Sewer contractors have to film the inside of large pipes without sending anyone in. They need a tethered, wheeled inspection crawler with a camera that looks all round the wall. It travels up to 500 m from the manhole through water, grit and broken joints. Bores change along a run, so the operator sets the camera on the pipe's axis from the surface. He must also see behind when reversing. He must hear of a leak before water reaches anything electrical.

A crawler that has lost its supply must still roll freely enough to be hauled back by its cable, and be traceable from the street. It is lowered on that cable too.

The maker is a specialist machine shop with a small assembly bench and sells through dealers. Dealers change cameras and tyres with hand tools, without opening the hull. The shop can support only one small tool dedicated to this product.

| Target or limit | Value |
|---|---|
| Yearly volume | 150 |
| Bores with the camera on the axis | 500 to 800 mm |
| Bore that the hull and drive must pass, with large-pipe wheels and camera gear off, for later small-pipe kits | 250 mm |
| Length, camera lowered, to turn in a manhole | at most 850 mm |
| Mass, for two people | at most 32 kg |
| Speed | at least 20 m/min |
| Cable drag on the level | 100 N |
| Recovery pull on the cable | 4.4 kN |
| Camera's view | full circle, and at least 120° each way from straight ahead |
| Protection | IP68, 10 m of water |
| Supply from the existing reel | 240 V DC; crawler at most 300 W |
| Existing cable | 6 mm, 500 m, one 0.75 mm² pair, two signal pairs |
| Street receivers in use | 33 kHz |

---

**What the pipe asks of the wheels**

Small 108 mm wheels would fit into every bore, but the belly lies 39 mm below the axles, so they leave only 15 mm under it. Broken joints need more. I use 220 mm pneumatic tyres, which leave 71 mm, on a 262 mm track. The crawler is then 316 mm wide.

The small wheels stay on the middle axles. They reach 15 mm below the belly, so when the hull comes down on a wide ledge, driven rubber lands before the belly.

Small-pipe kits must fit the same hull. Axles running right through the large wheels would end 124 mm from the centre, 248 mm over both ends, which leaves nothing in a 250 mm pipe. The corner axles stop at 104 mm, and a loose sleeve fills the rest of each hub. Standing level on its middle wheels in that pipe, the bare hull clears the wall by about 10 mm at the axle ends.

**Six axles from two motors**

Each side has its own motor, so the crawler steers by speed difference. Axles are 150 mm apart. One idler between neighbours would need 75 mm gears and, with the same room for seal and screws, sides about 110 mm high, which would touch the ground on small wheels. Three idlers allow 37.5 mm gears inside 72 mm sides, and all axles still turn the same way.

If one wheel takes the whole 13 N m peak, the tooth force is 13 / 0.01875 = 693 N. On an 11 mm face at module 1.25 that is about 140 MPa, modest for hardened 420 stainless. The flanks govern: they see about 870 MPa at the pitch point, so their hardness and life have to be worked out.

With the weight on two wheels, each carries 137 N and pulls 118 N, together 181 N. At 61.5 mm from the outer bearing this bends the 15 mm axle to 34 MPa.

Level travel needs 100 N for the cable and about 8 N for rolling. The motors give 2 × 10 / 0.11 = 182 N at rated torque. Grip is the tighter limit: 108 N on 275 N of weight needs a friction of 0.39.

**Hauling it home dead**

Through a 66:1 gearhead and 2:1 bevels, motor friction would return to the wheels multiplied by 132. I put an electromagnetic tooth clutch between each gearhead and its bevel pinion. It opens without current. It holds 8 N m against the 6.5 N m it sees at peak. The price is that a crawler without power does not hold itself on a slope. It could roll into someone on a sloping street, so two wheel chocks must come with it.

The recovery pull runs from the potted cable anchor through plug, nut, swivel and two hollow pins into a clevis on four M6 screws. Each screw takes 1.1 kN, or 55 MPa. The pins are the weak point: an O-ring groove leaves 36 mm² of metal, so half the pull makes 2,200 / 36 = 61 MPa of mean shear there, with bending on top.

**Raising the camera without tipping it**

On 220 mm tyres the camera must stand about 93 mm above the axles in a 500 mm pipe and 265 mm in an 800 mm one. A single 300 mm arm would do that, but it would pitch the head by 43° and point the lamps at the wall. Two arms and two outer links of the same length form a parallelogram and keep the head level. It swings from 9° to 83°. Folded, the head lies in a scoop in the nose.

I allow 5 kg for the head. At 9° it asks 5 × 9.81 × 0.3 × cos 9° = 14.5 N m. The 150 N gas strut, on a 19 mm lever there, gives back 2.9 N m. The drive is rated at 20 N m.

A single-start worm and 40-tooth wheel hold the height, so far without a brake. The peak of 28 N m puts 28 / 0.03 = 933 N of thrust on the worm, so it runs in angular contact bearings. Its thread climbs at a slope of 1.5 / 18 = 0.083, so it locks only while friction stays above that.

**Looking all round**

The fork turns about the pipe's axis and the barrel tilts in the fork. Slip rings at both joints let the fork turn endlessly and keep all camera wires inside. A lug in a groove stops the tilt at 135° each way. The barrel clears the fork's crotch by 2 mm.

Even 1.4 kg hung 20 mm off the turning axis needs 0.27 N m, against 0.7 N m rated. Half a kilogram at 20 mm needs 0.1 N m in tilt, against 0.5 N m. Seal drag comes on top and has to be measured.

Two spot lamps, two hand-aimed LED lamps and an LED ring give the light. A small camera in the lamp housing looks back along the cable.

**Water, and knowing about it**

Hull, head and camera are each filled with dry gas through a valve and have their own pressure sensor, so a leak shows at the surface as a change of pressure. Axles and camera shaft have seals with two opposed lips, one against water and one against gas. V-rings keep grit off the axle seals. A vent joins each gear space to the hull, so its sensor also watches the axle seals.

The rear camera and the locating transmitter are bought closed, so on their own either could fill unheard. The camera therefore sits behind a sapphire window in the head's gas, and the transmitter is potted solid.

**Power down 500 m**

The power pair is 26 ohm. At the 293 W peak, 1.45 A loses 38 V, so 202 V arrives. A converter that accepts 155 to 425 V makes 24 V in the tail and sheds its heat through a 10 mm aluminium plate into the chassis. A six-core 5 mm cable climbs along the lift arms through sealed glands. The locating transmitter is a plastic rod outside the tail, clear of the aluminium.

**Made from solid**

At 150 a year, with one small tool allowed, a cast hull is out. Chassis, side and top covers, handles, carrier and fork are milled from 6061-T6. Shafts and pins are turned from stainless bar, and arms and links are laser-cut. The one tool moulds the middle tyres onto their hubs. Motors, clutches, bevel gears, worm wheel, bearings, seals, converter and camera modules are bought.

**Building and service**

Both bearings are pressed onto each axle on the bench, and their outer rings slide into chassis and side cover. A cover therefore comes off without a puller. Motors, worm unit and converter go in from below, and the drive and control boards from above. Wheels go on last.

Without handles, 28 kg could land on a foot. One on each side cover therefore bridges the middle wheel, with 38 mm for the fingers above its tyre. Just inside the grip, the folded link leaves only 10 to 32 mm below it, so a gloved hold has to be tried. It stands between the large tyres, outside the links and below the folded lamps. Four M5 screws hold it. It goes on before the wheels. In a 250 mm pipe it clears the wall by about 11 mm, but 108 mm wheels on the corner axles would overlap it by 8 mm. For them it comes off once the large ones are off.

A dealer frees the camera by slackening one ring over four locking balls. The split rims open with four M6 screws and the wheel's centre screw for a new tyre.

**Check against the brief**

- Camera on the axis, 500 to 800 mm: met; the lift covers roughly 450 to 870 mm.
- Hull through 250 mm: met with the hull level, about 10 mm clear, handles on or off.
- Length: met against 850 mm, about 765 mm with the camera straight ahead and 775 mm with it tilted.
- Mass: an estimated 28 kg against 32 kg, to be weighed once the missing parts are in.
- Speed: met; π × 0.22 × 33 rpm = 22.8 m/min against 20.
- Cable drag: met by the motors; grip on wet pipe to be tested.
- Recovery pull: to be tested, for the pins and the potted anchor above all, once the pins' bending is worked out.
- Lowering on the cable: 275 N hangs on the same anchor and pins, a sixteenth of the recovery pull; it is proven only once that pull is, and nobody ever stands below.
- View: met, endless rotation and 135° each way.
- IP68 at 10 m: to be tested.
- Supply: the existing cable serves, but 293 W of 300 W leaves little in hand; the draw has to be measured with the lift's brake open and the transmitter's battery charging.
- Free rolling without power: clutches open; the remaining drag is to be tested.
- Leak warning: missed for the LED ring and the contacts of the cable and camera plugs, which are sealed off without a sensor. Hull, head and camera have one each, but gas passes between the camera's fork and barrel only through the tilt slip ring, so the warning there is to be tested. The LED ring and both plugs need a water probe ahead of their live parts; room and wiring have to be worked out. Rear camera and transmitter need no probe: the camera sits behind a window in the head's gas, and the potted transmitter has no room for water.
- Rear view: the camera is there, but no lamp shines straight back. A rear lamp has to be added, lit in place of the spot lamps to save power.
- Locating from the street: missed once the supply fails, because the 33 kHz transmitter runs on the crawler's 24 V; provided while there is power. The transmitter needs its own battery, kept off the clutches on the same supply so that they still open; running time and room have to be worked out.
- Dealer service: camera and tyres change without opening the hull.
- Volume and tooling: tooling met, with one small mould; the machine hours for 150 a year have to be worked out.

Two weak spots can hurt someone. A link passes 6 mm inside each grip and could shear fingers when the lift moves, so the crawler is carried only with its supply off. That relies on memory, so a guard or a grip set further out has to be drawn. The worm's locking margin is thin, so the head can sink onto a hand: the lift motor needs a brake that closes without current, within the 7 W in hand. The gap behind that motor is short and carries wires, so the brake's fit is still open.

The lift's push on the roof is open too. Near full height the strut has a 68 mm lever and gives 10.2 N m, against 1.8 N m for the head. With the lift's peak on top, the LED lamps could press on the roof with (28 + 10.2 − 1.8) / (0.3 × cos 83°) = 996 N. While the lift rises above 60°, its current must therefore be limited to what gives 5 N m, a setting still to be made. That leaves (5 + 10.2 − 1.8) / (0.3 × cos 83°) = 367 N, and whether the lamps bear it, even one alone, has to be worked out and tested; otherwise a bumper must take it. The squares and hexagons of the lift and drive are close fits that need care in assembly. Each swivel pin has to line up in two seats at once.

Brake, finger protection, chocks, rear lamp, battery and probes are not in the model that follows. All of them hold up its release: the first three because people could be hurt, rear lamp, battery and probes because your brief demands what they do.

design.py (build123d, millimetres) builds the pieces and their assembly, and ends with product, the parts list, where each made piece names the folder of its shop programs. Its other words: bodies: what moves as one, the first standing still; joins: how the copies of a body hold; joints: a tree, each at 0 in the pose drawn; stops: copies that meet at the end of a range; loops: pins that close a linkage; couples: gears, screws, belts and cables; rolls: how it runs on the floor; order: each copy with the way it comes from, and how far; show: about six seconds of the product at work; along: threaded on before the wire is fixed; yearly: how many are made in a year; spec: the ratings, loads, sizes and flows of such a product; drives: what moves each axis; tools: tool points with their payload; harnesses: wires and cables with their ends, holds and runs, cut to length. Part 1 of 4:

FILE: design.py
"""Tethered six-axle sewer inspection crawler with a parallelogram lift and a rotate-and-tilt camera.
It drives toward -y; its left side is +x."""
from collections import defaultdict
from contextlib import contextmanager
from math import acos, atan2, cos, degrees, hypot, pi, radians, sin, sqrt, tan

from build123d import *


# Standards
PITCH = {2: 0.4, 2.5: 0.45, 3: 0.5, 4: 0.7, 5: 0.8, 6: 1}
CLEARANCE = {2: 2.4, 2.5: 2.9, 3: 3.4, 4: 4.5, 5: 5.5, 6: 6.6}
COUNTERBORE = {2: 4.2, 2.5: 4.9, 3: 6, 4: 8}
BEARINGS = {"6002": (15, 32, 9), "608": (8, 22, 7), "7900": (10, 22, 6), "6903": (17, 30, 7), "6902": (15, 28, 7), "6700": (10, 15, 4)}
LEAD_IN, PRESS, PLAY = 0.3, 0.03, 0.04
SEATS = {kind: d - (0.02 if d > 22 else 0.01) for kind, (_, d, _) in BEARINGS.items()}  # N7, the small ones M7
SEATS["6002"] = BEARINGS["6002"][1] + 0.01  # H7: the axles carry their bearings, whose standing outer rings slide into chassis and cover
BEZEL_GAP, SPOT_SKIRT, LAMP_SKIRT = 0.3, 7, 10  # each bezel clamps its glass on the rim, clear of the shoulder
SPOT_SEAL, LAMP_SEAL = 33, 39  # bores of the O-rings under the glasses
GROOVE = {2: (2.6, 1.55), 1.5: (2, 1.15), 1: (1.3, 0.78)}  # width and depth for each O-ring cord

# Chassis: its origin is the middle of the middle axles
AXLE_HEIGHT, AXLE_PITCH = 110, 150
HALF, BAY = 52, 40
NOSE, STEP, TAIL = -196, -72, 286
RAIL, DECK = 36, 58
NOSE_TOP, NOSE_FOOT = (20, 16), 6
TAIL_CORNER = (16, 24)
SCOOP_R, SCOOP_Z, SCOOP_END, SCOOP_BLEND = 43, 51, -56, 10
LIP_Y, LIP_Z = -168, -26
BAY_FRONT, BAY_REAR, BOARD_BAY_REAR = -40, 270, 102
WEB_LOW, WEB_HIGH, WEB_END = 25, 33, 92  # between motor bay and board bay
ATTIC, TROUGH = 47, 51  # ceilings over the lift motor
SCREW_LINE = 47
MOTOR_BAY = [(BAY, BAY_FRONT), (BAY, 252), (29, BAY_REAR)]
TOP_SCREWS = [(s * SCREW_LINE, -47 + 76 * k) for s in (-1, 1) for k in range(3)]
BOTTOM_SCREWS = [(s * SCREW_LINE, -47 + 50 * k) for s in (-1, 1) for k in range(7)] + [(s * 13, y) for s in (-1, 1) for y in (-47, 277)]
SIDE_SCREWS = [(s * y, t * 30) for s in (-1, 1) for t in (-1, 1) for y in (24, 72, 120, 168)] + [(-186, 0), (186, 0)]
COVER, GEAR_SPACE, COVER_EDGE, BOSS_D, BOSS = 18, 13, 6, 42, 28
BOSS_BLEND = 2.4
HANDLE, HANDLE_SCREWS = 12, [(s * 95, t * 27) for s in (-1, 1) for t in (-1, 1)]
TOP_FRONT, TOP_REAR, TOP_FLANGE, RIDGE, RIDGE_HALF, RIDGE_EDGE = -53, 146, 6, 15, 39, 4
VALVE_AT, VENT_AT = (-23, 62), (-23, -11)
BOTTOM_SHEET = 3.42
TIE_MOUNTS = [(222, -8), (66, 48), (30, 51)]  # on the left wall
EARTH_AT, BREATHER_AT, SONDE_AT, SONDE_HOLE = (34, 234, WEB_LOW), (131, 17), (29, TAIL, 44), 87
REST_END, REST_THICK, REST_SCREWS, REST_Z = -6, 11, (-56, -22), 47

# Drive
MODULE, TEETH, GEAR_WIDTH = 1.25, 30, 11
GEAR_STEP = MODULE * TEETH
IDLERS = [k * GEAR_STEP for k in (-3, -2, -1, 1, 2, 3)]
IDLER_COLLAR_D, IDLER_COLLAR, IDLER_PLAY = 11, 3, 0.2  # each 608 lies between its pin's collar and a boss in the cover
AXLES = [-AXLE_PITCH, 0, AXLE_PITCH]
AXLE_D, AXLE_IN, AXLE_OUT, MIDDLE_IN, MIDDLE_OUT = 15, 43, 104, 26, 93
GEAR_KEYWAY = (AXLE_D / 2 + 2.5, 5, 0.5)
GEAR_X, WHEEL_KEY_X, MIDDLE_KEY_X, GEAR_KEY, WHEEL_KEY = HALF + 1, 92, 87, 10, 20
AXLE_SEAL, EXCLUDER = (AXLE_D, 24, 5), (32, BOSS_D + 3, 5.5)  # bore, outside and depth of their seats
BEVEL_MODULE, BEVEL_TEETH, BEVEL_FACE, BEVEL_SEAT, BEVEL_HEX = 1.5, (15, 30), 8, (29.3, 39.3), 12
MOTOR_X, CLUTCH_Y, MOTOR_Y, MOTOR_PLATE, MOTOR_PCD, CLUTCH_WIRE_Z = 20, 44, 85, 8, 26, 18
CLUTCH_BLOCK, BULKHEAD_FOOT, MOTOR_EAR, MOTOR_EAR_X, PINION_HUB, PINION_SCREW = 16, 16, 10, 36.4, 12, 26
NEEDLE_D, NEEDLE_LENGTH = 16, 10  # HK 1210
NEEDLE_SEAT, NEEDLE_FLOOR = NEEDLE_D - PRESS, CLUTCH_BLOCK - 1  # R6, for a drawn cup in light metal, down to a shoulder
MOTOR_SCREWS = [(s * MOTOR_EAR_X, y) for s in (-1, 1) for y in (CLUTCH_Y - 12, CLUTCH_Y - 4, MOTOR_Y - 4)]
MOTOR_TIES = [(s * MOTOR_X + t * 7, 21) for s in (-1, 1) for t in (-1, 1)]

# Wheels
TYRE_D, TYRE_WIDTH, TYRE_X, LUGS = 220, 54, 131, 48
BEAD_D, BEAD_WIDTH, FLANGE_D = 101.6, 44, 118  # 4 inch rim
SPACER_D, HUB_X, DISC_X, SPLIT_X = 52, 80.5, 105, 122
RIM_PCD, RIM_WEB, RIM_SPIGOT, STEM_R = 52, 7, 2, 38
MIDDLE_D, MIDDLE_SMALL, MIDDLE_HUB_D, MIDDLE_X, MIDDLE_WIDTH, MIDDLE_LUGS = 108, 82, 72, 71, 20, 24
CAP_PCD, CAP_THICK = 25, 4.5

# Lift
ARM, LIFT_NOW, LIFT_LOW, LIFT_HIGH = 300, 43, 9, 83
LINK_PIVOT, ARM_PIVOT = (120, 45), (235, 76)
ARM_X, ARM_THICK, ARM_HIGH, LINK_X, LINK_THICK, LINK_HIGH = 16.2, 7.94, 22, 59.5, 4.76, 14
REST_TOP = LINK_PIVOT[1] + (LINK_PIVOT[0] - REST_END) * tan(radians(LIFT_LOW)) - LINK_HIGH / 2 / cos(radians(LIFT_LOW))
HEEL, HUMP_TOP, HOUSING_DOWELS = (18, 30), 37.5, [(-31, 210), (31, 270)]
HUMP, HOUSING_FLOOR, HOUSING_HALF, HOUSING_RIB = 15, 5.5, 37, 12
HOUSING_SCREWS = [(s * 21, y) for s in (-1, 1) for y in (156, 206, 274)]
WORM_MODULE, WORM_D, WHEEL_TEETH, WORM_LENGTH, WHEEL_WIDTH, WHEEL_HEX = 1.5, 18, 40, 22, 12, 17
WORM_Z = ARM_PIVOT[1] - (WORM_D + WORM_MODULE * WHEEL_TEETH) / 2
WORM_PIN, WORM_PIN_HOLE = 15, 1.98  # from the middle of the worm, and a press fit for 2 mm
WHEEL_RECESS, LIFT_SENSOR_AT = (24, 52, 1.5), (-11, ARM_PIVOT[0], TROUGH)
BLOCK_GAP, BLOCK, BLOCK_HALF, BLOCK_FOOT, BLOCK_SCREW = 19, 11, 28, 10, 23
BLOCK_TOP, BLOCK_RELIEF = 13, 1  # the worm wheel's teeth pass over a chamfer
CONVERTER, CONVERTER_SCREW = (36.8, 57.9, 12.7), (13.1, 23.6)  # DOSA quarter brick
STRUT_FOOT, STRUT_ON_ARM, STRUT_X, STRUT_CLEVIS = (165, 73.5), 225, -7.3, 6
CABLE_X, GLAND_Y, ARM_COVER_SCREWS, ARM_COVER_SHEET = 8.5, 184, (142, 182), 1.9

# Head: its origin is on the camera axis, in the face of the camera socket
CROSSBAR, CROSSBAR_D = (30, 38), 12.7
HEAD_PIVOT = tuple(c + b - a for c, b, a in zip(CROSSBAR, ARM_PIVOT, LINK_PIVOT))
CARRIER_HALF, CARRIER_FACE, CARRIER_STEP, CARRIER_REAR, CARRIER_TOP, CARRIER_FOOT, DRUM_D = 34, 18, 35, 132, 76, -20, 82
ROOM_AT, ROOM_SIZE, ROOM_FLOOR, LID_SHEET, CARRIER_GLAND = (83.5, 24), (73, 64), -27, 3.04, 34
LID_SCREWS = [(s * y, t * z) for s in (-1, 1) for t in (-1, 1) for y, z in ((42.5, 22), (21, 38))]
PLUG_D, BALL_R, BALL_Y, KEY_PIN_R, KEY_PIN_OUT = 24, 13.4, 3.5, 9, 7
SOCKET_D, BALL_HOLE, BALL_MOUTH, BALL_SEAT_R, SPANNER_PCD = 31.7, 5.1, 4.5, 12.2, 28
LOCK_RING_D = 66
SPOT_X, SPOT_Z, SPOT_D, SPOT_PLATE, SPOT_CUP = 21, 67, 41, 8, 24
SPOT_SCREWS = [(s * SPOT_X + t * 9, SPOT_Z) for s in (-1, 1) for t in (-1, 1)]
SPOT_WIRE = 13  # below the lamp's axis
HOOD_HALF, HOOD_FRONT, HOOD_LIP, HOOD_CREASE, HOOD_TOP = 35, 63, 91, 92, 106
HOOD_SCREWS = [(-22.5, 84), (22.5, 84)]
LAMP_X, LAMP_PIVOT, LAMP_DIP, LAMP_D, LAMP_FLATS, LAMP_FRONT, LAMP_BACK = 69, (110, 87), 4, 50, 42, 38, 16
LAMP_AIM, LAMP_STOP_R = 30, 8
LAMP_SEAT, LAMP_PCD, LED_PCD, HOOD_BAR = 29.8, 31.4, 20, (56, 7.94)
LAMP_BORE, LED_BOARD, REFLECTOR, WAVE_GAP = 14, 0.8, 4, 1
REAR_CAMERA_Z, REAR_BOSS, REAR_WINDOW = 93, 4, 16

# Camera
FORK_D, FORK_FLAT, FORK_SPLIT, FORK_GAP = 90, 25, 36, 29.5
FORK_BACK, FORK_SEAM, FORK_CROTCH, FORK_KNEE, FORK_TIP = -2, -12, -54, -126, -137
TILT_Y, TILT_NOW, TILT_RANGE = -110, 6, 135
TILT_STOP_R, TILT_STOP_D = 7, 4
FINE_MODULE, PINION_TEETH, ROLL_TEETH, TILT_TEETH = 0.8, 17, 44, 32
ROLL_MOTOR_X = FINE_MODULE * (PINION_TEETH + ROLL_TEETH) / 2
TILT_IDLERS = [TILT_Y + k * FINE_MODULE * TILT_TEETH for k in (1, 2)]
TILT_MOTOR_Y = TILT_IDLERS[1] + FINE_MODULE * (PINION_TEETH + TILT_TEETH) / 2
BACK_SCREWS = [(s * 30.5, t * 20) for s in (-1, 1) for t in (-1, 1)]
BRIDGE_FEET = [(-21, -10), (-21, 10), (18, -13.5), (18, 13.5)]
ROLL_FRONT, ROLL_REAR, ROLL_END, ROLL_FLAT = -21, -14, -30.5, 7.7  # the gear lies between the two bearings
CAMERA_SEAL = (20, 26, 4)  # bore, outside and depth of its seat
TRUNNION_D, TRUNNION_FLAT, TRUNNION_ROUND, TRUNNION_CLIP = 10, 4.2, 3, 7.5
FORK_VALVE, CARRIER_VALVE, TILT_SENSOR_AT = (0, -40, -FORK_FLAT), (0, 95, CARRIER_FOOT), (FORK_SPLIT, TILT_Y + 1, 11.2)
CHEEK_SCREWS = [(y, s * z) for y, z in ((-26, 18.5), (-52, 18.5), (-78, 18.5), (-104, 17.5)) for s in (-1, 1)] + [(-130, 0)]
GASKET, SMALL_MOTOR, SMALL_MOTOR_PCD, FORK_TIE_Y = 0.4, 28, 11, -68
BARREL_D, BARREL_FLATS, BARREL_FRONT, BARREL_BACK, BARREL_BORE, BARREL_FLOOR = 60, (57, 54), -32, 54, 45, 44
BEZEL_D, BEZEL, BEZEL_PCD, WINDOW_D, RING_WIRE_R, RING_LEDGE = 58, 12, 50.6, 32, 19.9, 9.5

# Cable swivel
SWIVEL_Y, SWIVEL_HALF, CLEVIS_PLATE, EAR, SWIVEL_WIRE_X = 308, 15, 8, 21, 25
PIN_HEAD = (20.5, 30)  # the swivel pins' heads span the wires' hole, so no O-ring touches its edge
PLUG_LENGTH, SPIGOT_D, PLUG_KEY_R = 64, 20, 8.4
TETHER_D, ARMOUR_D, ANCHOR_AT, ANCHOR, ANCHOR_CONE = 6, 7, 20, 26, (11, 22)
CONTACTS = 31  # from the swivel's pivot to the face where the contacts mate
CLEVIS_SCREWS = [(s * 24, t * 21.5) for s in (-1, 1) for t in (-1, 1)]

# Boards: width, length and the pitch of their holes
DRIVE_BOARD, CONTROL_BOARD, LAMP_BOARD = (72, 70, 62, 60), (72, 50, 62, 40), (54, 52, 45, 43)
INLET_BOARD = (*CONVERTER[:2], *(2 * c for c in CONVERTER_SCREW))
BRIDGE_AT, GAP_PAD = (19, 10), 20  # the wheel motors' bridges on the drive board, and the pads under them
DRIVE_BOARD_Y, CONTROL_BOARD_Y, STANDOFF, CAMERA_BOARD_PITCH, MOTOR_PLUG = 53, -11, 5, 33, (19, 30.8)

X, Y, Z = Vector(1, 0, 0), Vector(0, 1, 0), Vector(0, 0, 1)
BELOW = (Align.CENTER, Align.CENTER, Align.MAX)
ABOVE = (Align.CENTER, Align.CENTER, Align.MIN)
CUT = Mode.SUBTRACT


# ---------------------------------------------------------------- features

def at(point, out=Z, x=None):
    """A place on a face: its z points out of the metal."""
    return Location(Plane(point, x_dir=x or (Y if abs(out.X) > 0.9 else X), z_dir=out))


def ring_of(pcd, count, z=0, start=0, out=Z):
    angles = [radians(start + 360 * k / count) for k in range(count)]
    return [at((pcd / 2 * cos(a), pcd / 2 * sin(a), z), out) for a in angles]


def both_sides(half):
    return half + [(-x, y) for x, y in reversed(half)]


def drilled(places, d, depth):
    with Locations(*places):
        Cylinder(d / 2, depth, align=BELOW, mode=CUT)


def sunk(places, d, mouth):
    with Locations(*places):
        Cone(d / 2, mouth / 2, (mouth - d) / 2, align=BELOW, mode=CUT)


def seat(places, d, depth):
    """A fitted bore with its lead-in."""
    drilled(places, d, depth)
    sunk(places, d, d + 2 * LEAD_IN)


def reamed(places, d, depth):
    """A blind hole for a pin, drilled deeper than it is reamed."""
    drilled(places, d, depth)
    drilled(places, d - 0.2, depth + 0.6)


def tapped(places, d, depth):
    """A blind thread, drilled three pitches deeper."""
    drilled(places, d, depth)
    drilled(places, d - PITCH[d], depth + 3 * PITCH[d])


def counterbored(places, d, head, depth):
    drilled(places, CLEARANCE[d], depth)
    drilled(places, COUNTERBORE[d], head)


def countersunk(places, d, depth):
    """For ISO 10642 heads."""
    drilled(places, CLEARANCE[d], depth)
    sunk(places, CLEARANCE[d], 2.24 * d)


def block(x, y, z, mode=Mode.ADD):
    with Locations((sum(x) / 2, sum(y) / 2, sum(z) / 2)):
        Box(*(abs(b - a) for a, b in (x, y, z)), mode=mode)


def turned(*corners, plane=Plane.XZ, mode=Mode.ADD):
    """Revolves an outline of (diameter, height) corners; a third number chamfers its corner."""
    spots, points = [Vector(c[0] / 2, c[1]) for c in corners], []
    for k, (spot, corner) in enumerate(zip(spots, corners)):
        beside = (spots[k - 1], spots[(k + 1) % len(spots)])
        points += [spot + (b - spot).normalized() * corner[2] for b in beside] if len(corner) > 2 else [spot]
    outline = Wire.make_polygon([plane.from_local_coords(p) for p in points])
    revolve(Face(outline), Axis(plane.origin, plane.y_dir), mode=mode)


def band(outline, away, width):
    """A strip that runs round a flat outline at a distance."""
    wire = outline.faces()[0].outer_wire()
    return Face(wire.offset_2d(away + width / 2), [wire.offset_2d(away - width / 2)])


def seal_groove(outline, place, cord=2):
    width, depth = GROOVE[cord]
    extrude(place * band(outline, 1.2 + width / 2, width), depth, dir=-Plane(place).z_dir, mode=CUT)


def rounded_outline(corners, radius):
    with BuildSketch() as outline:
        Polygon(*corners, align=None)
        fillet(outline.vertices(), radius)
    return outline.sketch


def oblong(width, y0, y1, radius):
    return rounded_outline(both_sides([(width / 2, y0), (width / 2, y1)]), radius)


def gear_outline(module, teeth, backlash):
    """Involute teeth of 20 degrees; the first stands on +x."""
    pitch_r, pressure = module * teeth / 2, radians(20)
    base, root, tip = pitch_r * cos(pressure), pitch_r - 1.25 * module, pitch_r + module
    foot = max(base, root)

    def point(r, k, side):
        roll = acos(min(base / r, 1))
        half = (pi * module / 2 - backlash) / (2 * pitch_r) + tan(pressure) - pressure - tan(roll) + roll
        angle = 2 * pi * k / teeth + side * half
        return Vector(r * cos(angle), r * sin(angle))

    edges = []
    for k in range(teeth):
        for side in (-1, 1):
            edges.append(Edge.make_three_point_arc(*(point(r, k, side) for r in (foot, (foot + tip) / 2, tip))))
            if foot > root:
                edges.append(Edge.make_line(point(root, k, side), point(foot, k, side)))
        edges.append(Edge.make_line(point(tip, k, -1), point(tip, k, 1)))
        edges.append(Edge.make_line(point(root, k, 1), point(root, k + 1, -1)))
    return Face(Wire(edges))


def spur_teeth(module, teeth, z0, z1, backlash=0.1):
    extrude(Pos(0, 0, z0) * gear_outline(module, teeth, backlash), z1 - z0, dir=Z)


def keyed_bore(d, z0, z1):
    """An H7 bore with the keyway for a DIN 6885 key of 5 mm on +x."""
    seat([at((0, 0, z1)), at((0, 0, z0), -Z)], d, z1 - z0)
    block((0, d / 2 + 2.3), (-2.5, 2.5), (z0, z1), CUT)


def key_seat(z, length):
    """A pocket for a DIN 6885 key of 5 mm on the +x side of an axle."""
    with BuildSketch(Plane((AXLE_D / 2, 0, z), x_dir=Z, z_dir=X)) as pocket:
        SlotOverall(length, 5)
    extrude(pocket.sketch, 3, both=True, mode=CUT)


def ring_groove(bore, d, z0, z1):
    turned((bore, z0), (d, z0), (d, z1), (bore, z1), mode=CUT)


def glass_groove(bore, z):
    """For an O-ring of 1 mm cord, with a wall on both sides."""
    width, depth = GROOVE[1]
    ring_groove(bore, bore + 2 * width, z - depth, z)


def flatted(d, flat, z0, z1, mode=Mode.ADD, plane=Plane.XY):
    """A round with one flat on +x."""
    with BuildSketch(plane.offset(z0)) as section:
        Circle(d / 2)
        with Locations((flat + d / 2, 0)):
            Rectangle(d, d, mode=CUT)
    extrude(section.sketch, z1 - z0, mode=mode)


def hexagon(flats, z0, z1, mode=Mode.ADD):
    with BuildSketch(Plane.XY.offset(z0)) as section:
        RegularPolygon(flats / 2, 6, major_radius=False)
    extrude(section.sketch, z1 - z0, mode=mode)


def motor_bay():
    return rounded_outline(both_sides(MOTOR_BAY), 10)


def board_bay():
    return oblong(2 * BAY, BAY_FRONT, BOARD_BAY_REAR, 10)


def gear_space():
    with BuildSketch() as space:
        SlotCenterToCenter(2 * AXLE_PITCH, GEAR_STEP + 5.5)
    return space.sketch


def lift_opening():
    return oblong(26, GLAND_Y - 8, ARM_PIVOT[0] + 36, 6)


def carrier_room():
    return oblong(ROOM_SIZE[0], -ROOM_SIZE[1] / 2, ROOM_SIZE[1] / 2, 10)


def hood_room():
    return oblong(2 * HOOD_HALF - 10, LAMP_PIVOT[0] - 16, LAMP_PIVOT[0] + 16, 4.5)


def board_holes(size):
    return [(s * size[2] / 2, t * size[3] / 2) for s in (-1, 1) for t in (-1, 1)]


def nose_outline():
    return [(NOSE + NOSE_TOP[0], RAIL), (NOSE, RAIL - NOSE_TOP[1]), (NOSE, NOSE_FOOT - RAIL), (NOSE + NOSE_FOOT, -RAIL)]


# ---------------------------------------------------------------- chassis and covers

def make_chassis():
    with BuildPart() as part:
        with BuildSketch(Plane.YZ):
            Polygon(*nose_outline(), (TAIL, -RAIL), (TAIL, DECK), (STEP, DECK), (STEP, RAIL), align=None)
        extrude(amount=HALF, both=True)
        with BuildSketch():
            Polygon(*both_sides([(HALF, NOSE), (HALF, TAIL - TAIL_CORNER[1]), (HALF - TAIL_CORNER[0], TAIL)]), align=None)
        extrude(amount=DECK, both=True, mode=Mode.INTERSECT)
        # The scoop takes the folded head; the nose is cut back to a lip
        with BuildPart(mode=CUT) as scoop:
            with BuildSketch(Plane.XZ.offset(-SCOOP_END)):
                SlotCenterPoint((0, DECK), (0, SCOOP_Z), 2 * SCOOP_R)
            extrude(amount=-NOSE)
            fillet(scoop.edges().group_by(Axis.Y)[-1], SCOOP_BLEND)
        with BuildPart(mode=CUT) as mouth:
            block((-BAY, BAY), (NOSE - 20, LIP_Y), (LIP_Z, DECK))
            fillet(mouth.edges(), SCOOP_BLEND)
        # Motor bay, board bay and the room for the lift drive
        extrude(Pos(0, 0, -RAIL) * motor_bay(), RAIL + WEB_LOW, mode=CUT)
        extrude(oblong(66, WEB_END, 204, 10), ATTIC, mode=CUT)
        extrude(oblong(32, WEB_END, BAY_REAR, 10), TROUGH, mode=CUT)
        extrude(oblong(66, GLAND_Y - 14, GLAND_Y + 12, 10), TROUGH, mode=CUT)
        extrude(Pos(0, 0, WEB_HIGH) * board_bay(), DECK, mode=CUT)
        extrude(oblong(16, ARM_PIVOT[0] - 35, ARM_PIVOT[0] + 35, 6.5), DECK, mode=CUT)
        drilled([at((CABLE_X, GLAND_Y, DECK))], 8, 10)
        # Sides
        for s in (-1, 1):
            side = lambda spots: [at((s * HALF, y, z), X * s) for y, z in spots]
            seat(side((y, 0) for y in AXLES), SEATS["6002"], HALF - AXLE_IN)
            drilled(side((y, 0) for y in AXLES[::2]), 24, HALF - AXLE_IN + 1)
            drilled(side([(0, 0)]), 21, HALF - BAY)
            seat(side((y, 0) for y in IDLERS), 8, 8)
            tapped(side(SIDE_SCREWS + [(y, REST_Z) for y in REST_SCREWS]), 4, 7.2)
            seat(side([LINK_PIVOT]), 10, 3)
            tapped(side([LINK_PIVOT]), 5, 13)
            seat(side([BREATHER_AT]), 4, HALF - BAY)  # the gear space shares the hull's gas
        # Deck, belly and tail
        seal_groove(motor_bay(), at((0, 0, -RAIL), -Z, -X))
        tapped([at((x, y, DECK)) for x, y in TOP_SCREWS], 4, 10)
        tapped([at((x, y, DECK)) for x, y in HOUSING_SCREWS], 4, 6)
        reamed([at((x, y, DECK)) for x, y in HOUSING_DOWELS], 4, 4)
        tapped([at((x, y, -RAIL), -Z) for x, y in BOTTOM_SCREWS], 4, 8)
        tapped([at((s * BLOCK_SCREW, ARM_PIVOT[0] + t * (BLOCK_GAP + BLOCK / 2), WEB_LOW), -Z) for s in (-1, 1) for t in (-1, 0, 1)], 5, 12)
        tapped([at(EARTH_AT, -Z)], 4, 9)
        tapped([at((x, TAIL, z), Y) for x, z in CLEVIS_SCREWS], 6, 9.5)
        drilled([at((SWIVEL_WIRE_X, TAIL, 0), Y)], 7, 20)
        turned((0, 0), (10, 0), (10, -10), (9, -10), (9, -SONDE_HOLE), (0, -SONDE_HOLE - 2.7), plane=Plane(SONDE_AT, x_dir=X), mode=CUT)  # M10 x 1 for the sonde
        # Web
        web = WEB_HIGH - WEB_LOW
        drilled([at((x, y, WEB_HIGH)) for x, y in MOTOR_SCREWS], 3, web)
        for size, middle in ((DRIVE_BOARD, DRIVE_BOARD_Y), (CONTROL_BOARD, CONTROL_BOARD_Y)):
            drilled([at((x, middle + y, WEB_HIGH)) for x, y in board_holes(size)], 3, web)
    return part.part


def make_side_cover():
    idler_stop = IDLER_COLLAR + BEARINGS["608"][2] + IDLER_PLAY
    with BuildPart() as part:
        with BuildSketch():
            Polygon(*both_sides(nose_outline()), align=None)
        extrude(amount=COVER)
        chamfer(part.edges().group_by(Axis.Z)[-1], COVER_EDGE)
        with Locations(*[(x, 0) for x in AXLES]):
            Cylinder(BOSS_D / 2, BOSS, align=ABOVE)
        fillet(part.edges().filter_by(GeomType.CIRCLE).group_by(Axis.Z)[0], BOSS_BLEND)
        extrude(gear_space(), GEAR_SPACE, mode=CUT)
        with Locations(*[(x, 0, idler_stop) for x in IDLERS]):
            Cylinder(IDLER_COLLAR_D / 2, GEAR_SPACE - idler_stop, align=ABOVE)
        seal_groove(gear_space(), at((0, 0, 0), -Z))
        seat([at((x, 0, GEAR_SPACE), -Z) for x in AXLES], SEATS["6002"], 9)
        seat([at((x, 0, BOSS)) for x in AXLES], *AXLE_SEAL[1:])
        drilled([at((x, 0, BOSS)) for x in AXLES], 21, BOSS)
        seat([at((x, 0, idler_stop), -Z) for x in IDLERS], 8, GEAR_SPACE + 3 - idler_stop)
        counterbored([at((x, y, COVER)) for x, y in SIDE_SCREWS], 4, 8, COVER)
        tapped([at((x, y, COVER)) for x, y in HANDLE_SCREWS], 5, 9)
    return part.part


def make_top_cover():
    with BuildPart() as part:
        block((-RIDGE_HALF, RIDGE_HALF), (BAY_FRONT, TOP_REAR), (0, RIDGE))
        chamfer(part.edges().group_by(Axis.Z)[-1].sort_by(Axis.Y)[:3], RIDGE_EDGE)
        extrude(oblong(2 * HALF, TOP_FRONT, TOP_REAR, 3), TOP_FLANGE)
        extrude(Pos(0, 0, TOP_FLANGE + 1) * oblong(38, 88, TOP_REAR + 20, 8), RIDGE, mode=CUT)
        extrude(oblong(64, -32, 82, 10), RIDGE - 6, mode=CUT)
        seal_groove(board_bay(), at((0, 0, 0), -Z, -X))
        counterbored([at((x, y, TOP_FLANGE)) for x, y in TOP_SCREWS], 4, 2.5, TOP_FLANGE)
        drilled([at((*spot, RIDGE)) for spot in (VALVE_AT, VENT_AT)], 10, 6)  # M10 x 1
        drilled([at((*VENT_AT, RIDGE))], 13.5, 0.9)  # O-ring seat
    return part.part


def make_bottom_cover():
    with BuildPart() as part:
        extrude(rounded_outline(both_sides([(HALF + 1, TOP_FRONT - 1), (HALF + 1, 259), (36, TAIL - 2)]), 4), BOTTOM_SHEET)
        countersunk([at((x, y, BOTTOM_SHEET)) for x, y in BOTTOM_SCREWS], 4, BOTTOM_SHEET)
    return part.part


def make_valve_cap():
    with BuildPart() as part:
        turned((8, 0), (22, 0), (22, 11, 2), (0, 11), (0, 8), (7, 8), (7, 5.5), (8, 5.5))  # M8 x 1
        hexagon(19, 0, 11, Mode.INTERSECT)
    return part.part


def make_vent_plug():
    with BuildPart() as part:
        turned((0, -5), (10, -5, 0.7), (10, -1.5), (8.6, -1.5), (8.6, 0), (18, 0), (18, 2, 0.5), (0, 2))  # M10 x 1
        with BuildSketch(Plane.XY.offset(1)):
            SlotOverall(13, 1.8)
        extrude(amount=1, mode=CUT)
    return part.part


def make_handle():
    """It bridges the middle wheel, between the large ones."""
    with BuildPart() as part:
        extrude(rounded_outline(both_sides([(104, -35), (104, 40), (82, 104)]), 6), HANDLE)
        extrude(rounded_outline(both_sides([(86, -60), (86, 40), (68, 92)]), 6), HANDLE, mode=CUT)
        for face in (-1, 0):
            chamfer(part.edges().group_by(Axis.Z)[face], 2)
        drilled([at((*p, HANDLE)) for p in HANDLE_SCREWS], CLEARANCE[5], HANDLE)
    return part.part


def make_link_rest():
    middle, high = sum(REST_SCREWS) / 2, 2 * (REST_TOP - REST_Z)
    with BuildPart() as part:
        Box(REST_END - STEP, high, REST_THICK, align=ABOVE)
        chamfer(part.edges().group_by(Axis.Z)[-1], 1)
        drilled([at((y - middle, 0, REST_THICK)) for y in REST_SCREWS], CLEARANCE[4], REST_THICK)
    return part.part


# ---------------------------------------------------------------- drive

def axle_outer_part(end):
    """From the collar behind the gear to the wheel's end."""
    return [(AXLE_D, HALF), (19, HALF), (19, GEAR_X), (AXLE_D, GEAR_X), (AXLE_D, end, 0.5), (0, end)]


def make_axle():
    with BuildPart() as part:
        turned((0, AXLE_IN), (AXLE_D, AXLE_IN, 0.5), *axle_outer_part(AXLE_OUT))
        key_seat(GEAR_X + GEAR_WIDTH / 2, GEAR_KEY + 5)
        key_seat(WHEEL_KEY_X, WHEEL_KEY)
        tapped([at((0, 0, AXLE_OUT))], 6, 12)
    return part.part


def make_middle_axle():
    front, back = BEVEL_SEAT
    with BuildPart() as part:
        turned((0, MIDDLE_IN), (11.5, MIDDLE_IN, 0.5), (11.5, front - 1.3), (9, front - 1.3), (9, back), (AXLE_D, back, LEAD_IN), *axle_outer_part(MIDDLE_OUT))
        hexagon(BEVEL_HEX - PLAY / 2, front, back)
        key_seat(GEAR_X + GEAR_WIDTH / 2, GEAR_KEY + 5)
        key_seat(MIDDLE_KEY_X + 1, 15)
        tapped([at((0, 0, MIDDLE_OUT))], 6, 12)
    return part.part


def make_axle_gear():
    with BuildPart() as part:
        spur_teeth(MODULE, TEETH, 0, GEAR_WIDTH)
        seat([at((0, 0, GEAR_WIDTH)), at((0, 0, 0), -Z)], AXLE_D, GEAR_WIDTH)
        with BuildSketch():  # keyway for a DIN 6885 key, with round corners for the quench
            RectangleRounded(*GEAR_KEYWAY, align=(Align.MIN, Align.CENTER))
        extrude(amount=GEAR_WIDTH, mode=CUT)
    return part.part


def make_idler():
    with BuildPart() as part:
        spur_teeth(MODULE, TEETH, 0, GEAR_WIDTH)
        seat([at((0, 0, GEAR_WIDTH))], SEATS["608"], 9)
        drilled([at((0, 0, GEAR_WIDTH))], 19, GEAR_WIDTH)
    return part.part


def make_idler_pin():
    with BuildPart() as part:
        turned((0, -7), (8 + PRESS, -7, 0.5), (8 + PRESS, 0), (IDLER_COLLAR_D, 0), (IDLER_COLLAR_D, IDLER_COLLAR), (8, IDLER_COLLAR),
               (8, GEAR_SPACE + 2.5, 0.5), (0, GEAR_SPACE + 2.5))
    return part.part


def bulkhead(face_y, thick):
    """A wall across the motor bay, hung by its ears; two units are screwed to its face at z = 0."""
    ear, waist = WEB_LOW - MOTOR_EAR, MOTOR_EAR_X - 3.1
    with BuildSketch() as outline:
        Polygon(*both_sides([(waist, -BULKHEAD_FOOT), (waist, ear), (BAY - 0.2, ear), (BAY - 0.2, WEB_LOW)]), align=None)
    extrude(outline.sketch, thick)
    for s in (-1, 1):
        counterbored([Pos(s * MOTOR_X, 0) * p for p in ring_of(MOTOR_PCD, 4, thick, 45)], 3, thick - 4.8, thick)
    drilled([at((x, WEB_LOW, face_y - y), Y) for x, y in MOTOR_SCREWS if 0 < face_y - y < thick], CLEARANCE[3], MOTOR_EAR)
    drilled([at((0, CLUTCH_WIRE_Z, thick))], 9, thick)


def make_motor_plate():
    with BuildPart() as part:
        bulkhead(MOTOR_Y, MOTOR_PLATE)
        seat([at((s * MOTOR_X, 0, 0), -Z) for s in (-1, 1)], 16, MOTOR_PLATE)
        drilled([at((x, y, MOTOR_PLATE)) for x, y in MOTOR_TIES], CLEARANCE[4], MOTOR_PLATE)
    return part.part


def make_clutch_block():
    """It carries the bevel pinions in needle bushes; two saddles reach back to the motor plate."""
    back = CLUTCH_Y + MOTOR_PLATE - MOTOR_Y
    with BuildPart() as part:
        bulkhead(CLUTCH_Y, CLUTCH_BLOCK)
        for s in (-1, 1):
            block((s * 9, s * (BAY - 0.2)), (WEB_LOW - MOTOR_EAR, WEB_LOW), (back, 0))
            drilled([at((s * MOTOR_X, 0, 0))], 37, -back)
        bores = [at((s * MOTOR_X, 0, 0), -Z) for s in (-1, 1)]
        seat(bores, 16, NEEDLE_FLOOR - NEEDLE_LENGTH)  # H7, for the clutch's spigot
        drilled(bores, NEEDLE_SEAT, NEEDLE_FLOOR)
        drilled(bores, 14.5, CLUTCH_BLOCK)
        tapped([at((x, y, back), -Z) for x, y in MOTOR_TIES], 4, 9.5)
    return part.part


# ---------------------------------------------------------------- wheels

def make_wheel_hub():
    disc, bead, split = DISC_X - HUB_X, TYRE_X - BEAD_WIDTH / 2 - HUB_X, SPLIT_X - HUB_X
    with BuildPart() as part:
        turned((0, 0), (SPACER_D, 0, 1.5), (SPACER_D, disc), (FLANGE_D, disc, 0.8), (FLANGE_D, bead, 0.8), (BEAD_D, bead), (BEAD_D, split, 0.5), (0, split))
        keyed_bore(AXLE_D, 0, split)
        ring_groove(*EXCLUDER[:2], 0, EXCLUDER[2])
        tapped(ring_of(RIM_PCD, 4, split, 45), 6, 10.5)
        with BuildSketch(Plane.XY.offset(split)):  # notch for the tube's valve
            SlotCenterPoint((0, BEAD_D / 2), (0, STEM_R), 9)
        extrude(amount=-9, mode=CUT)
    return part.part


def make_outer_rim():
    bead = TYRE_X + BEAD_WIDTH / 2 - SPLIT_X
    with BuildPart() as part:
        turned((0, 0), (BEAD_D, 0, 0.5), (BEAD_D, bead), (FLANGE_D, bead, 0.8), (FLANGE_D, bead + 4, 0.8), (94, bead + 4, 2), (94, RIM_WEB, 3), (0, RIM_WEB))
        seat([at((0, 0, 0), -Z)], AXLE_D, RIM_SPIGOT)
        drilled(ring_of(RIM_PCD, 4, RIM_WEB, 45) + [at((0, 0, RIM_WEB))], CLEARANCE[6], RIM_WEB)
        drilled([at((0, STEM_R, RIM_WEB))], 9, RIM_WEB)
    return part.part


def make_hub_sleeve():
    """It lengthens the axle through the spacer, so that the bare axles fit a 250 mm pipe."""
    length = SPLIT_X + RIM_SPIGOT - AXLE_OUT
    with BuildPart() as part:
        turned((CLEARANCE[6], 0), (AXLE_D - PLAY, 0, LEAD_IN), (AXLE_D - PLAY, length, LEAD_IN), (CLEARANCE[6], length))
    return part.part


def make_middle_hub():
    with BuildPart() as part:
        turned((0, HUB_X - MIDDLE_X), (BOSS_D + 3, HUB_X - MIDDLE_X), (BOSS_D + 3, 0, 0.5), (MIDDLE_HUB_D, 0), (MIDDLE_HUB_D, MIDDLE_WIDTH), (0, MIDDLE_WIDTH))
        keyed_bore(AXLE_D, HUB_X - MIDDLE_X, MIDDLE_WIDTH)
        ring_groove(*EXCLUDER[:2], 1, HUB_X - MIDDLE_X + EXCLUDER[2])
        drilled(ring_of(CAP_PCD, 3, MIDDLE_WIDTH, 60), 4, MIDDLE_WIDTH)
    return part.part


def make_middle_tyre():
    crown, deep = 9, 3.5
    with BuildPart() as part:
        turned((MIDDLE_HUB_D, 0), (MIDDLE_D, 0), (MIDDLE_D - 1, crown, 1.5), (MIDDLE_SMALL, MIDDLE_WIDTH), (MIDDLE_HUB_D, MIDDLE_WIDTH))
        with BuildPart(mode=Mode.PRIVATE) as groove:
            with BuildSketch(Plane.XZ):
                Polygon((MIDDLE_D / 2 - deep, 0), (MIDDLE_D, 0), (MIDDLE_D, MIDDLE_WIDTH), (MIDDLE_SMALL / 2 - 2, MIDDLE_WIDTH), (MIDDLE_D / 2 - deep - 0.5, crown - 1), align=None)
            extrude(amount=1.75, both=True)
        with PolarLocations(0, MIDDLE_LUGS):
            add(groove.part, mode=CUT)
    return part.part


def make_wheel_cap():
    with BuildPart() as part:
        turned((0, 0), (44, 0), (44, CAP_THICK, 2), (0, CAP_THICK))
        seat([at((0, 0, 0), -Z)], AXLE_D, MIDDLE_OUT - MIDDLE_X - MIDDLE_WIDTH)
        drilled([at((0, 0, CAP_THICK))], CLEARANCE[6], CAP_THICK)
        countersunk(ring_of(CAP_PCD, 3, CAP_THICK, 60), 4, CAP_THICK)
    return part.part


# ---------------------------------------------------------------- lift

def make_lift_housing():
    y, z, eye = ARM_PIVOT[0], ARM_PIVOT[1] - DECK, STRUT_FOOT[1] - DECK
    with BuildPart() as part:
        block((-HOUSING_HALF, HOUSING_HALF), (TOP_REAR + 0.5, TAIL - 4), (0, HOUSING_RIB))
        chamfer(part.edges().group_by(Axis.Z)[-1].filter_by(Axis.Y), 2)
        block((-25.5, 25.5), (0, TAIL), (HOUSING_FLOOR, HOUSING_RIB), CUT)
        block((-HALF, HALF), (y - 17, y + 17), (HOUSING_FLOOR, HOUSING_RIB), CUT)
        # Hump over the worm wheel
        with BuildSketch(Plane.YZ):
            with Locations((y, 0)):
                Polygon(*both_sides([(39, HOUSING_FLOOR), (39, z + 24), (29, z + HUMP_TOP)]), align=None)
        extrude(amount=HUMP, both=True)
        extrude(oblong(14, y - 35.5, y + 35.5, 6.5), z + 22, mode=CUT)
        extrude(oblong(14, y - 27.5, y + 27.5, 6.5), z + HUMP_TOP - 4, mode=CUT)
        drilled([at((HUMP, y, z), X)], 21, 2 * HUMP)
        # Clevis for the gas strut
        block((STRUT_X - STRUT_CLEVIS, STRUT_X + STRUT_CLEVIS), (STRUT_FOOT[0] - 6, STRUT_FOOT[0] + 6), (HOUSING_FLOOR, eye + 6))
        block((STRUT_X - 2.7, STRUT_X + 2.7), (STRUT_FOOT[0] - 6, STRUT_FOOT[0] + 6), (HOUSING_FLOOR + 2, eye + 6), CUT)
        drilled([at((STRUT_X + STRUT_CLEVIS, STRUT_FOOT[0], eye), X)], 6, 2 * STRUT_CLEVIS)
        drilled([at((CABLE_X, GLAND_Y, HOUSING_FLOOR))], 8, HOUSING_FLOOR)  # M8 x 1
        drilled([at((*spot, HOUSING_FLOOR)) for spot in HOUSING_SCREWS], CLEARANCE[4], HOUSING_FLOOR)
        reamed([at((*spot, 0), -Z) for spot in HOUSING_DOWELS], 4, 4.5)
        seal_groove(lift_opening(), at((0, 0, 0), -Z, -X))
    return part.part


def make_worm():  # its flanks are polished after case-hardening
    lead, half = pi * WORM_MODULE, WORM_LENGTH / 2
    root, tip = WORM_D / 2 - 1.25 * WORM_MODULE, WORM_D / 2 + WORM_MODULE
    gap = lambda r: lead / 4 + (r - WORM_D / 2) * tan(radians(20))
    end = [(2 * tip, half), (13, half, 0.5), (13, BLOCK_GAP), (10, BLOCK_GAP), (10, BLOCK_GAP + 5.5, LEAD_IN), (0, BLOCK_GAP + 5.5)]
    with BuildPart() as part:
        turned(*end, *[(c[0], -c[1], *c[2:]) for c in reversed(end)])
        section = Face(Wire.make_polygon([(r, 0, s * gap(r)) for r, s in ((root, -1), (tip + 0.3, -1), (tip + 0.3, 1), (root, 1))]))
        one_turn = Solid.sweep(section, Edge.make_helix(lead, lead, WORM_D / 2), is_frenet=True)
        for k in range(-3, 3):
            add(Pos(0, 0, k * lead) * one_turn, mode=CUT)
        reamed([at((0, 0, BLOCK_GAP + 5.5))], 5, 13)
        sunk([at((0, 0, BLOCK_GAP + 5.5))], 5, 5 + 2 * LEAD_IN)
        drilled([at((6.5, 0, WORM_PIN), X)], WORM_PIN_HOLE, 13)
    return part.part


def make_worm_block():
    ceiling = WEB_LOW - WORM_Z
    foot = ceiling - BLOCK_FOOT
    with BuildPart() as part:
        with BuildSketch() as outline:
            Polygon(*both_sides([(BLOCK_HALF, foot), (BLOCK_HALF, ceiling), (13.5, ceiling), (13.5, BLOCK_TOP)]), align=None)
            fillet([v for v in outline.vertices() if abs(v.X) < 14 and v.Y < 0], 2.5)
            fillet(outline.vertices().group_by(Axis.Y)[-1], 8)
        extrude(amount=BLOCK)
        with BuildSketch(Plane.YZ):
            Polygon((BLOCK_TOP, BLOCK - BLOCK_RELIEF), (BLOCK_TOP, BLOCK), (BLOCK_TOP - BLOCK_RELIEF, BLOCK), align=None)
        extrude(amount=BLOCK_HALF, both=True, mode=CUT)
        seat([at((0, 0, BLOCK))], SEATS["7900"], 6)
        drilled([at((0, 0, BLOCK))], 19, 6.5)
        seat([at((0, 0, 0), -Z)], 9, BLOCK)
        counterbored(ring_of(15.6, 4, BLOCK - 6, 45), 2.5, 3.1, BLOCK)
        drilled([at((s * BLOCK_SCREW, foot, BLOCK / 2), -Y) for s in (-1, 1)], 5.1, BLOCK_FOOT)  # close on the screws, for the worm's thrust
        tapped([at((s * CONVERTER_SCREW[0], foot, BLOCK_GAP + BLOCK - CONVERTER_SCREW[1]), -Y) for s in (-1, 1)], 3, 6.5)
    return part.part


def make_heat_plate():
    """It leads the converter's heat into the chassis, and closes the worm's grease space."""
    with BuildPart() as part:
        Box(2 * BLOCK_HALF, 2 * BLOCK_GAP - 0.5, BLOCK_FOOT, align=ABOVE)
        drilled([at((s * BLOCK_SCREW, 0, BLOCK_FOOT)) for s in (-1, 1)], CLEARANCE[5], BLOCK_FOOT)
    return part.part


def make_lift_shaft():  # from bar that comes quenched and tempered to 800 MPa
    end = ARM_X + ARM_THICK - 0.2
    with BuildPart() as part:
        turned((0, -ARM_X), (AXLE_D - PLAY, -ARM_X, LEAD_IN), (AXLE_D - PLAY, ARM_X, LEAD_IN), (0, ARM_X))
        with BuildSketch():
            RectangleRounded(10 - PLAY, 10 - PLAY, 0.5)
        extrude(amount=end, both=True)
        hexagon(WHEEL_HEX - PLAY, -WHEEL_WIDTH / 2, WHEEL_WIDTH / 2)
        tapped([at((0, 0, s * end), Z * s) for s in (-1, 1)], 5, 10)
    return part.part


def make_lift_bush():
    d, bore = 21 + 2 * PRESS, AXLE_D + PRESS  # the bore closes as the bush is pressed in
    with BuildPart() as part:
        turned((bore, -8.9, LEAD_IN), (d, -8.9, 0.5), (d, 0), (24, 0), (24, 1.1), (bore, 1.1, LEAD_IN), (bore, -1), (17.4, -1), (17.4, -3), (bore, -3))
    return part.part


def make_lift_arm():
    floor = DECK + HOUSING_FLOOR - ARM_PIVOT[1]
    with BuildPart() as part:
        with BuildSketch() as outline:  # at the top of the lift, the heel stands on the housing's floor
            Polygon((0, 16), (-8, 16), (-HEEL[1], floor + 7), (-HEEL[1], floor), (-HEEL[0], floor), (0, floor + 2), align=None, rotation=-LIFT_HIGH)
            fillet(outline.vertices().sort_by(Axis.Y)[-2:], 2)
            SlotCenterPoint((ARM / 2, 0), (ARM, 0), ARM_HIGH)
            Rectangle(10, 10, mode=CUT)
        extrude(amount=ARM_THICK)
        drilled([at((ARM, 0, ARM_THICK))], 8, ARM_THICK)
        drilled([at((STRUT_ON_ARM, 0, ARM_THICK))], 6, ARM_THICK)
        tapped([at((x, ARM_HIGH / 2, ARM_THICK / 2), Y) for x in ARM_COVER_SCREWS], 3, 7)
    return part.part


def make_arm_cover():
    with BuildPart() as part:
        extrude(oblong(2 * (ARM_X + ARM_THICK), -ARM_COVER_SCREWS[1] - 8, 8 - ARM_COVER_SCREWS[0], 3), ARM_COVER_SHEET)
        drilled([at((s * (ARM_X + ARM_THICK / 2), -y, ARM_COVER_SHEET)) for s in (-1, 1) for y in ARM_COVER_SCREWS], CLEARANCE[3], ARM_COVER_SHEET)
    return part.part


def make_lift_link():
    with BuildPart() as part:
        with BuildSketch() as outline:
            with Locations((ARM / 2, 0)):
                Rectangle(ARM, LINK_HIGH)
            with Locations((0, 0), (ARM, 0)):
                Circle(8.6)
            fillet([v for v in outline.vertices() if abs(v.Y) > 1], 10)
        extrude(amount=LINK_THICK)
        drilled([at((x, 0, LINK_THICK)) for x in (0, ARM)], 12, LINK_THICK)
    return part.part


def make_link_stud():
    collar, end = LINK_X - 1 - HALF, LINK_X + LINK_THICK + 0.2 - HALF
    with BuildPart() as part:
        turned((5.5, -2.5), (10, -2.5, LEAD_IN), (10, 0), (15, 0), (15, collar - 0.1), (10 - PLAY, collar - 0.1), (10 - PLAY, end, LEAD_IN), (5.5, end))
    return part.part


def stepped_pin(d, shoulder, end_d, end):
    """A pin with a thinner, tapped end on both sides."""
    turned((0, -end), (end_d, -end, LEAD_IN), (end_d, -shoulder), (d, -shoulder, 0.2), (d, shoulder, 0.2), (end_d, shoulder), (end_d, end, LEAD_IN), (0, end))
    tapped([at((0, 0, s * end), Z * s) for s in (-1, 1)], 5, 10)


def make_crossbar():
    with BuildPart() as part:
        stepped_pin(CROSSBAR_D, LINK_X - 1.1, 10 - PLAY, LINK_X + LINK_THICK + 0.2)
    return part.part


def make_head_pin():
    with BuildPart() as part:
        stepped_pin(10 - PLAY, ARM_X, 8, ARM_X + ARM_THICK - 0.2)
    return part.part


def clipped_shank(start, groove):
    """The corners of a 6 mm pin that ends in a DIN 6799 groove."""
    d = 6 - PLAY
    return [(d, start), (d, groove), (5, groove), (5, groove + 0.75), (d, groove + 0.75), (d, groove + 2, LEAD_IN), (0, groove + 2)]


def make_strut_pin():
    collar = ARM_X + STRUT_X - 2.7
    with BuildPart() as part:
        turned((0, -7.5), (6 + PRESS, -7.5, LEAD_IN), (6 + PRESS, 0), (9, 0), (9, collar), *clipped_shank(collar, collar + 5.4))
    return part.part


def make_strut_foot_pin():
    with BuildPart() as part:
        turned((0, -2), (9, -2, LEAD_IN), (9, 0), *clipped_shank(0, 2 * STRUT_CLEVIS + 0.2))
    return part.part

# ---------------------------------------------------------------- head and lamps

def make_carrier():
    side = Plane((CARRIER_HALF, *ROOM_AT), x_dir=Y, z_dir=X).location
    shelf = SPOT_Z - SPOT_D / 2 - 0.5
    with BuildPart() as part:
        block((-CARRIER_HALF, CARRIER_HALF), (CARRIER_STEP, CARRIER_REAR), (CARRIER_FOOT, CARRIER_TOP))
        with BuildSketch(Plane.XZ.offset(-CARRIER_STEP)) as drum:
            Circle(DRUM_D / 2)
            Rectangle(2 * CARRIER_HALF, shelf, align=(Align.CENTER, Align.MIN))
            fillet([v for v in drum.vertices() if 1 < v.Y < shelf - 1], 10)
        extrude(amount=CARRIER_STEP - CARRIER_FACE)
        with BuildSketch(Plane.YZ) as lug:  # for the arms
            with Locations(HEAD_PIVOT):
                Circle(11)
                with Locations((-8, -2)):
                    Rectangle(16, 18)
            fillet([v for v in lug.vertices() if CARRIER_REAR < v.X < HEAD_PIVOT[0] - 1], 10)
        extrude(amount=HUMP, both=True)
        seat([at((s * HUMP, *HEAD_PIVOT), X * s) for s in (-1, 1)], 12, HUMP)
        seat([at((s * CARRIER_HALF, *CROSSBAR), X * s) for s in (-1, 1)], CROSSBAR_D + 0.03, CARRIER_HALF)
        # Room for the lamp board, open to the left
        extrude(side * carrier_room(), ROOM_FLOOR - CARRIER_HALF, mode=CUT)
        seal_groove(carrier_room(), side, 1.5)
        tapped([side * Pos(*spot) for spot in LID_SCREWS], 3, 6)
        tapped([side * Pos(*spot, ROOM_FLOOR - CARRIER_HALF) for spot in board_holes(LAMP_BOARD)], 3, 3.8)
        drilled([at((CABLE_X, CARRIER_REAR, CARRIER_GLAND), Y)], 8, 14)  # M8 x 1
        drilled([at(CARRIER_VALVE, -Z)], 10, 14)  # M10 x 1
        # Camera socket, M30 x 1, and the ways to the lamps
        for d, depth in ((30, 12), (29, 15), (14, 36)):
            drilled([at((0, CARRIER_FACE, 0), -Y)], d, depth)
        tapped([at((x, CARRIER_STEP, z), -Y) for x, z in SPOT_SCREWS], 3, 9)
        drilled([at((s * SPOT_X, CARRIER_STEP, SPOT_Z - SPOT_WIRE), -Y) for s in (-1, 1)], 3.5, 24)
        tapped([at((x, y, CARRIER_TOP)) for x, y in HOOD_SCREWS], 4, 8)
        drilled([at((0, LAMP_PIVOT[0] - 6, CARRIER_TOP))], 12, 22)
    return part.part


def make_carrier_lid():
    with BuildPart() as part:
        with BuildSketch():
            RectangleRounded(ROOM_SIZE[0] + 21, ROOM_SIZE[1] + 22, 12)
        extrude(amount=LID_SHEET)
        countersunk([at((*spot, LID_SHEET)) for spot in LID_SCREWS], 3, LID_SHEET)
    return part.part


def make_camera_socket():
    cone = BALL_SEAT_R + (BALL_HOLE - BALL_MOUTH) / 2 / tan(radians(59))
    with BuildPart() as part:
        turned((PLUG_D, 0, 0.5), (SOCKET_D, 0, LEAD_IN), (SOCKET_D, 7), (28.6, 7), (28.6, 9), (30, 9), (30, 28, 0.7), (28, 28),  # M30 x 1
               (28, 31.85), (24, 31.85), (24, 33), (12, 33), (12, 24), (PLUG_D, 24))
        for place in ring_of(2, 4, 0, 45):  # each ball's hole ends in a cone whose mouth it cannot pass
            turned((0, 10), (BALL_MOUTH, 10), (BALL_MOUTH, BALL_SEAT_R), (BALL_HOLE, cone), (BALL_HOLE, 17), (0, 17),
                   plane=Plane((0, 0, BALL_Y), x_dir=Z, z_dir=Z.cross(place.position)), mode=CUT)
        drilled([at((KEY_PIN_R, 0, 33))], 3, 9)
        drilled(ring_of(SPANNER_PCD, 2, 0, 90, -Z), 2, 3)
    return part.part


def make_lock_ring():
    balls = 2 * BALL_R + 5
    with BuildPart() as part:
        turned((34.6, 0), (46, 0, 0.5), (46, 2), (54, 2, 0.5), (54, 4), (LOCK_RING_D, 4, 1.5), (LOCK_RING_D, 14, 1),
               (30, 14), (30, 7), (balls, 7), (balls, 2.8), (34.6, 1.4))  # M30 x 1
        with BuildSketch(Plane.XY.offset(4)):  # slots for the hook spanner
            with PolarLocations(LOCK_RING_D / 2, 2, 90):
                SlotOverall(8, 5)
        extrude(amount=10, mode=CUT)
    return part.part


def make_spot_plate():
    with BuildPart() as part:
        with BuildSketch():
            RectangleRounded(2 * SPOT_X + 38, 38, 14)
        extrude(amount=SPOT_PLATE)
        drilled([at((x, 0, SPOT_PLATE)) for x, _ in SPOT_SCREWS], CLEARANCE[3], SPOT_PLATE)
        drilled([at((s * SPOT_X, -SPOT_WIRE, SPOT_PLATE)) for s in (-1, 1)], 5, SPOT_PLATE)
        for z, out in ((0, -Z), (SPOT_PLATE, Z)):  # O-ring seats
            drilled([at((s * SPOT_X, -SPOT_WIRE, z), out) for s in (-1, 1)], 8, 0.8)
    return part.part


def make_spot_cup():
    shoulder = SPOT_CUP - BEZEL_GAP - SPOT_SKIRT
    with BuildPart() as part:
        turned((0, 0), (39, 0, LEAD_IN), (39, shoulder), (36.6, shoulder), (36.6, SPOT_CUP - 5), (38, SPOT_CUP - 5), (38, SPOT_CUP, 0.7),  # M38 x 1
               (32, SPOT_CUP), (32, 4), (0, 4))
        glass_groove(SPOT_SEAL, SPOT_CUP)
        drilled(ring_of(18, 2, 4), CLEARANCE[3], 4)
        drilled([at((0, -SPOT_WIRE, 4))], 5, 4)
    return part.part


def lamp_bezel(d, thread, window, skirt):
    """A threaded ring whose lip holds a glass of 2.5 mm; z = 0 is under the glass."""
    turned((thread, -skirt), (d, -skirt, 0.4), (d, 4, 1), (window, 4, 0.5), (window, 2.5), (thread - 1.8, 2.5), (thread - 1.8, 0.5),
           (thread + 0.2, 0.5), (thread + 0.2, -1.5), (thread, -1.5))


def make_spot_bezel():
    with BuildPart() as part:
        lamp_bezel(SPOT_D, 38, 33, SPOT_SKIRT)
    return part.part
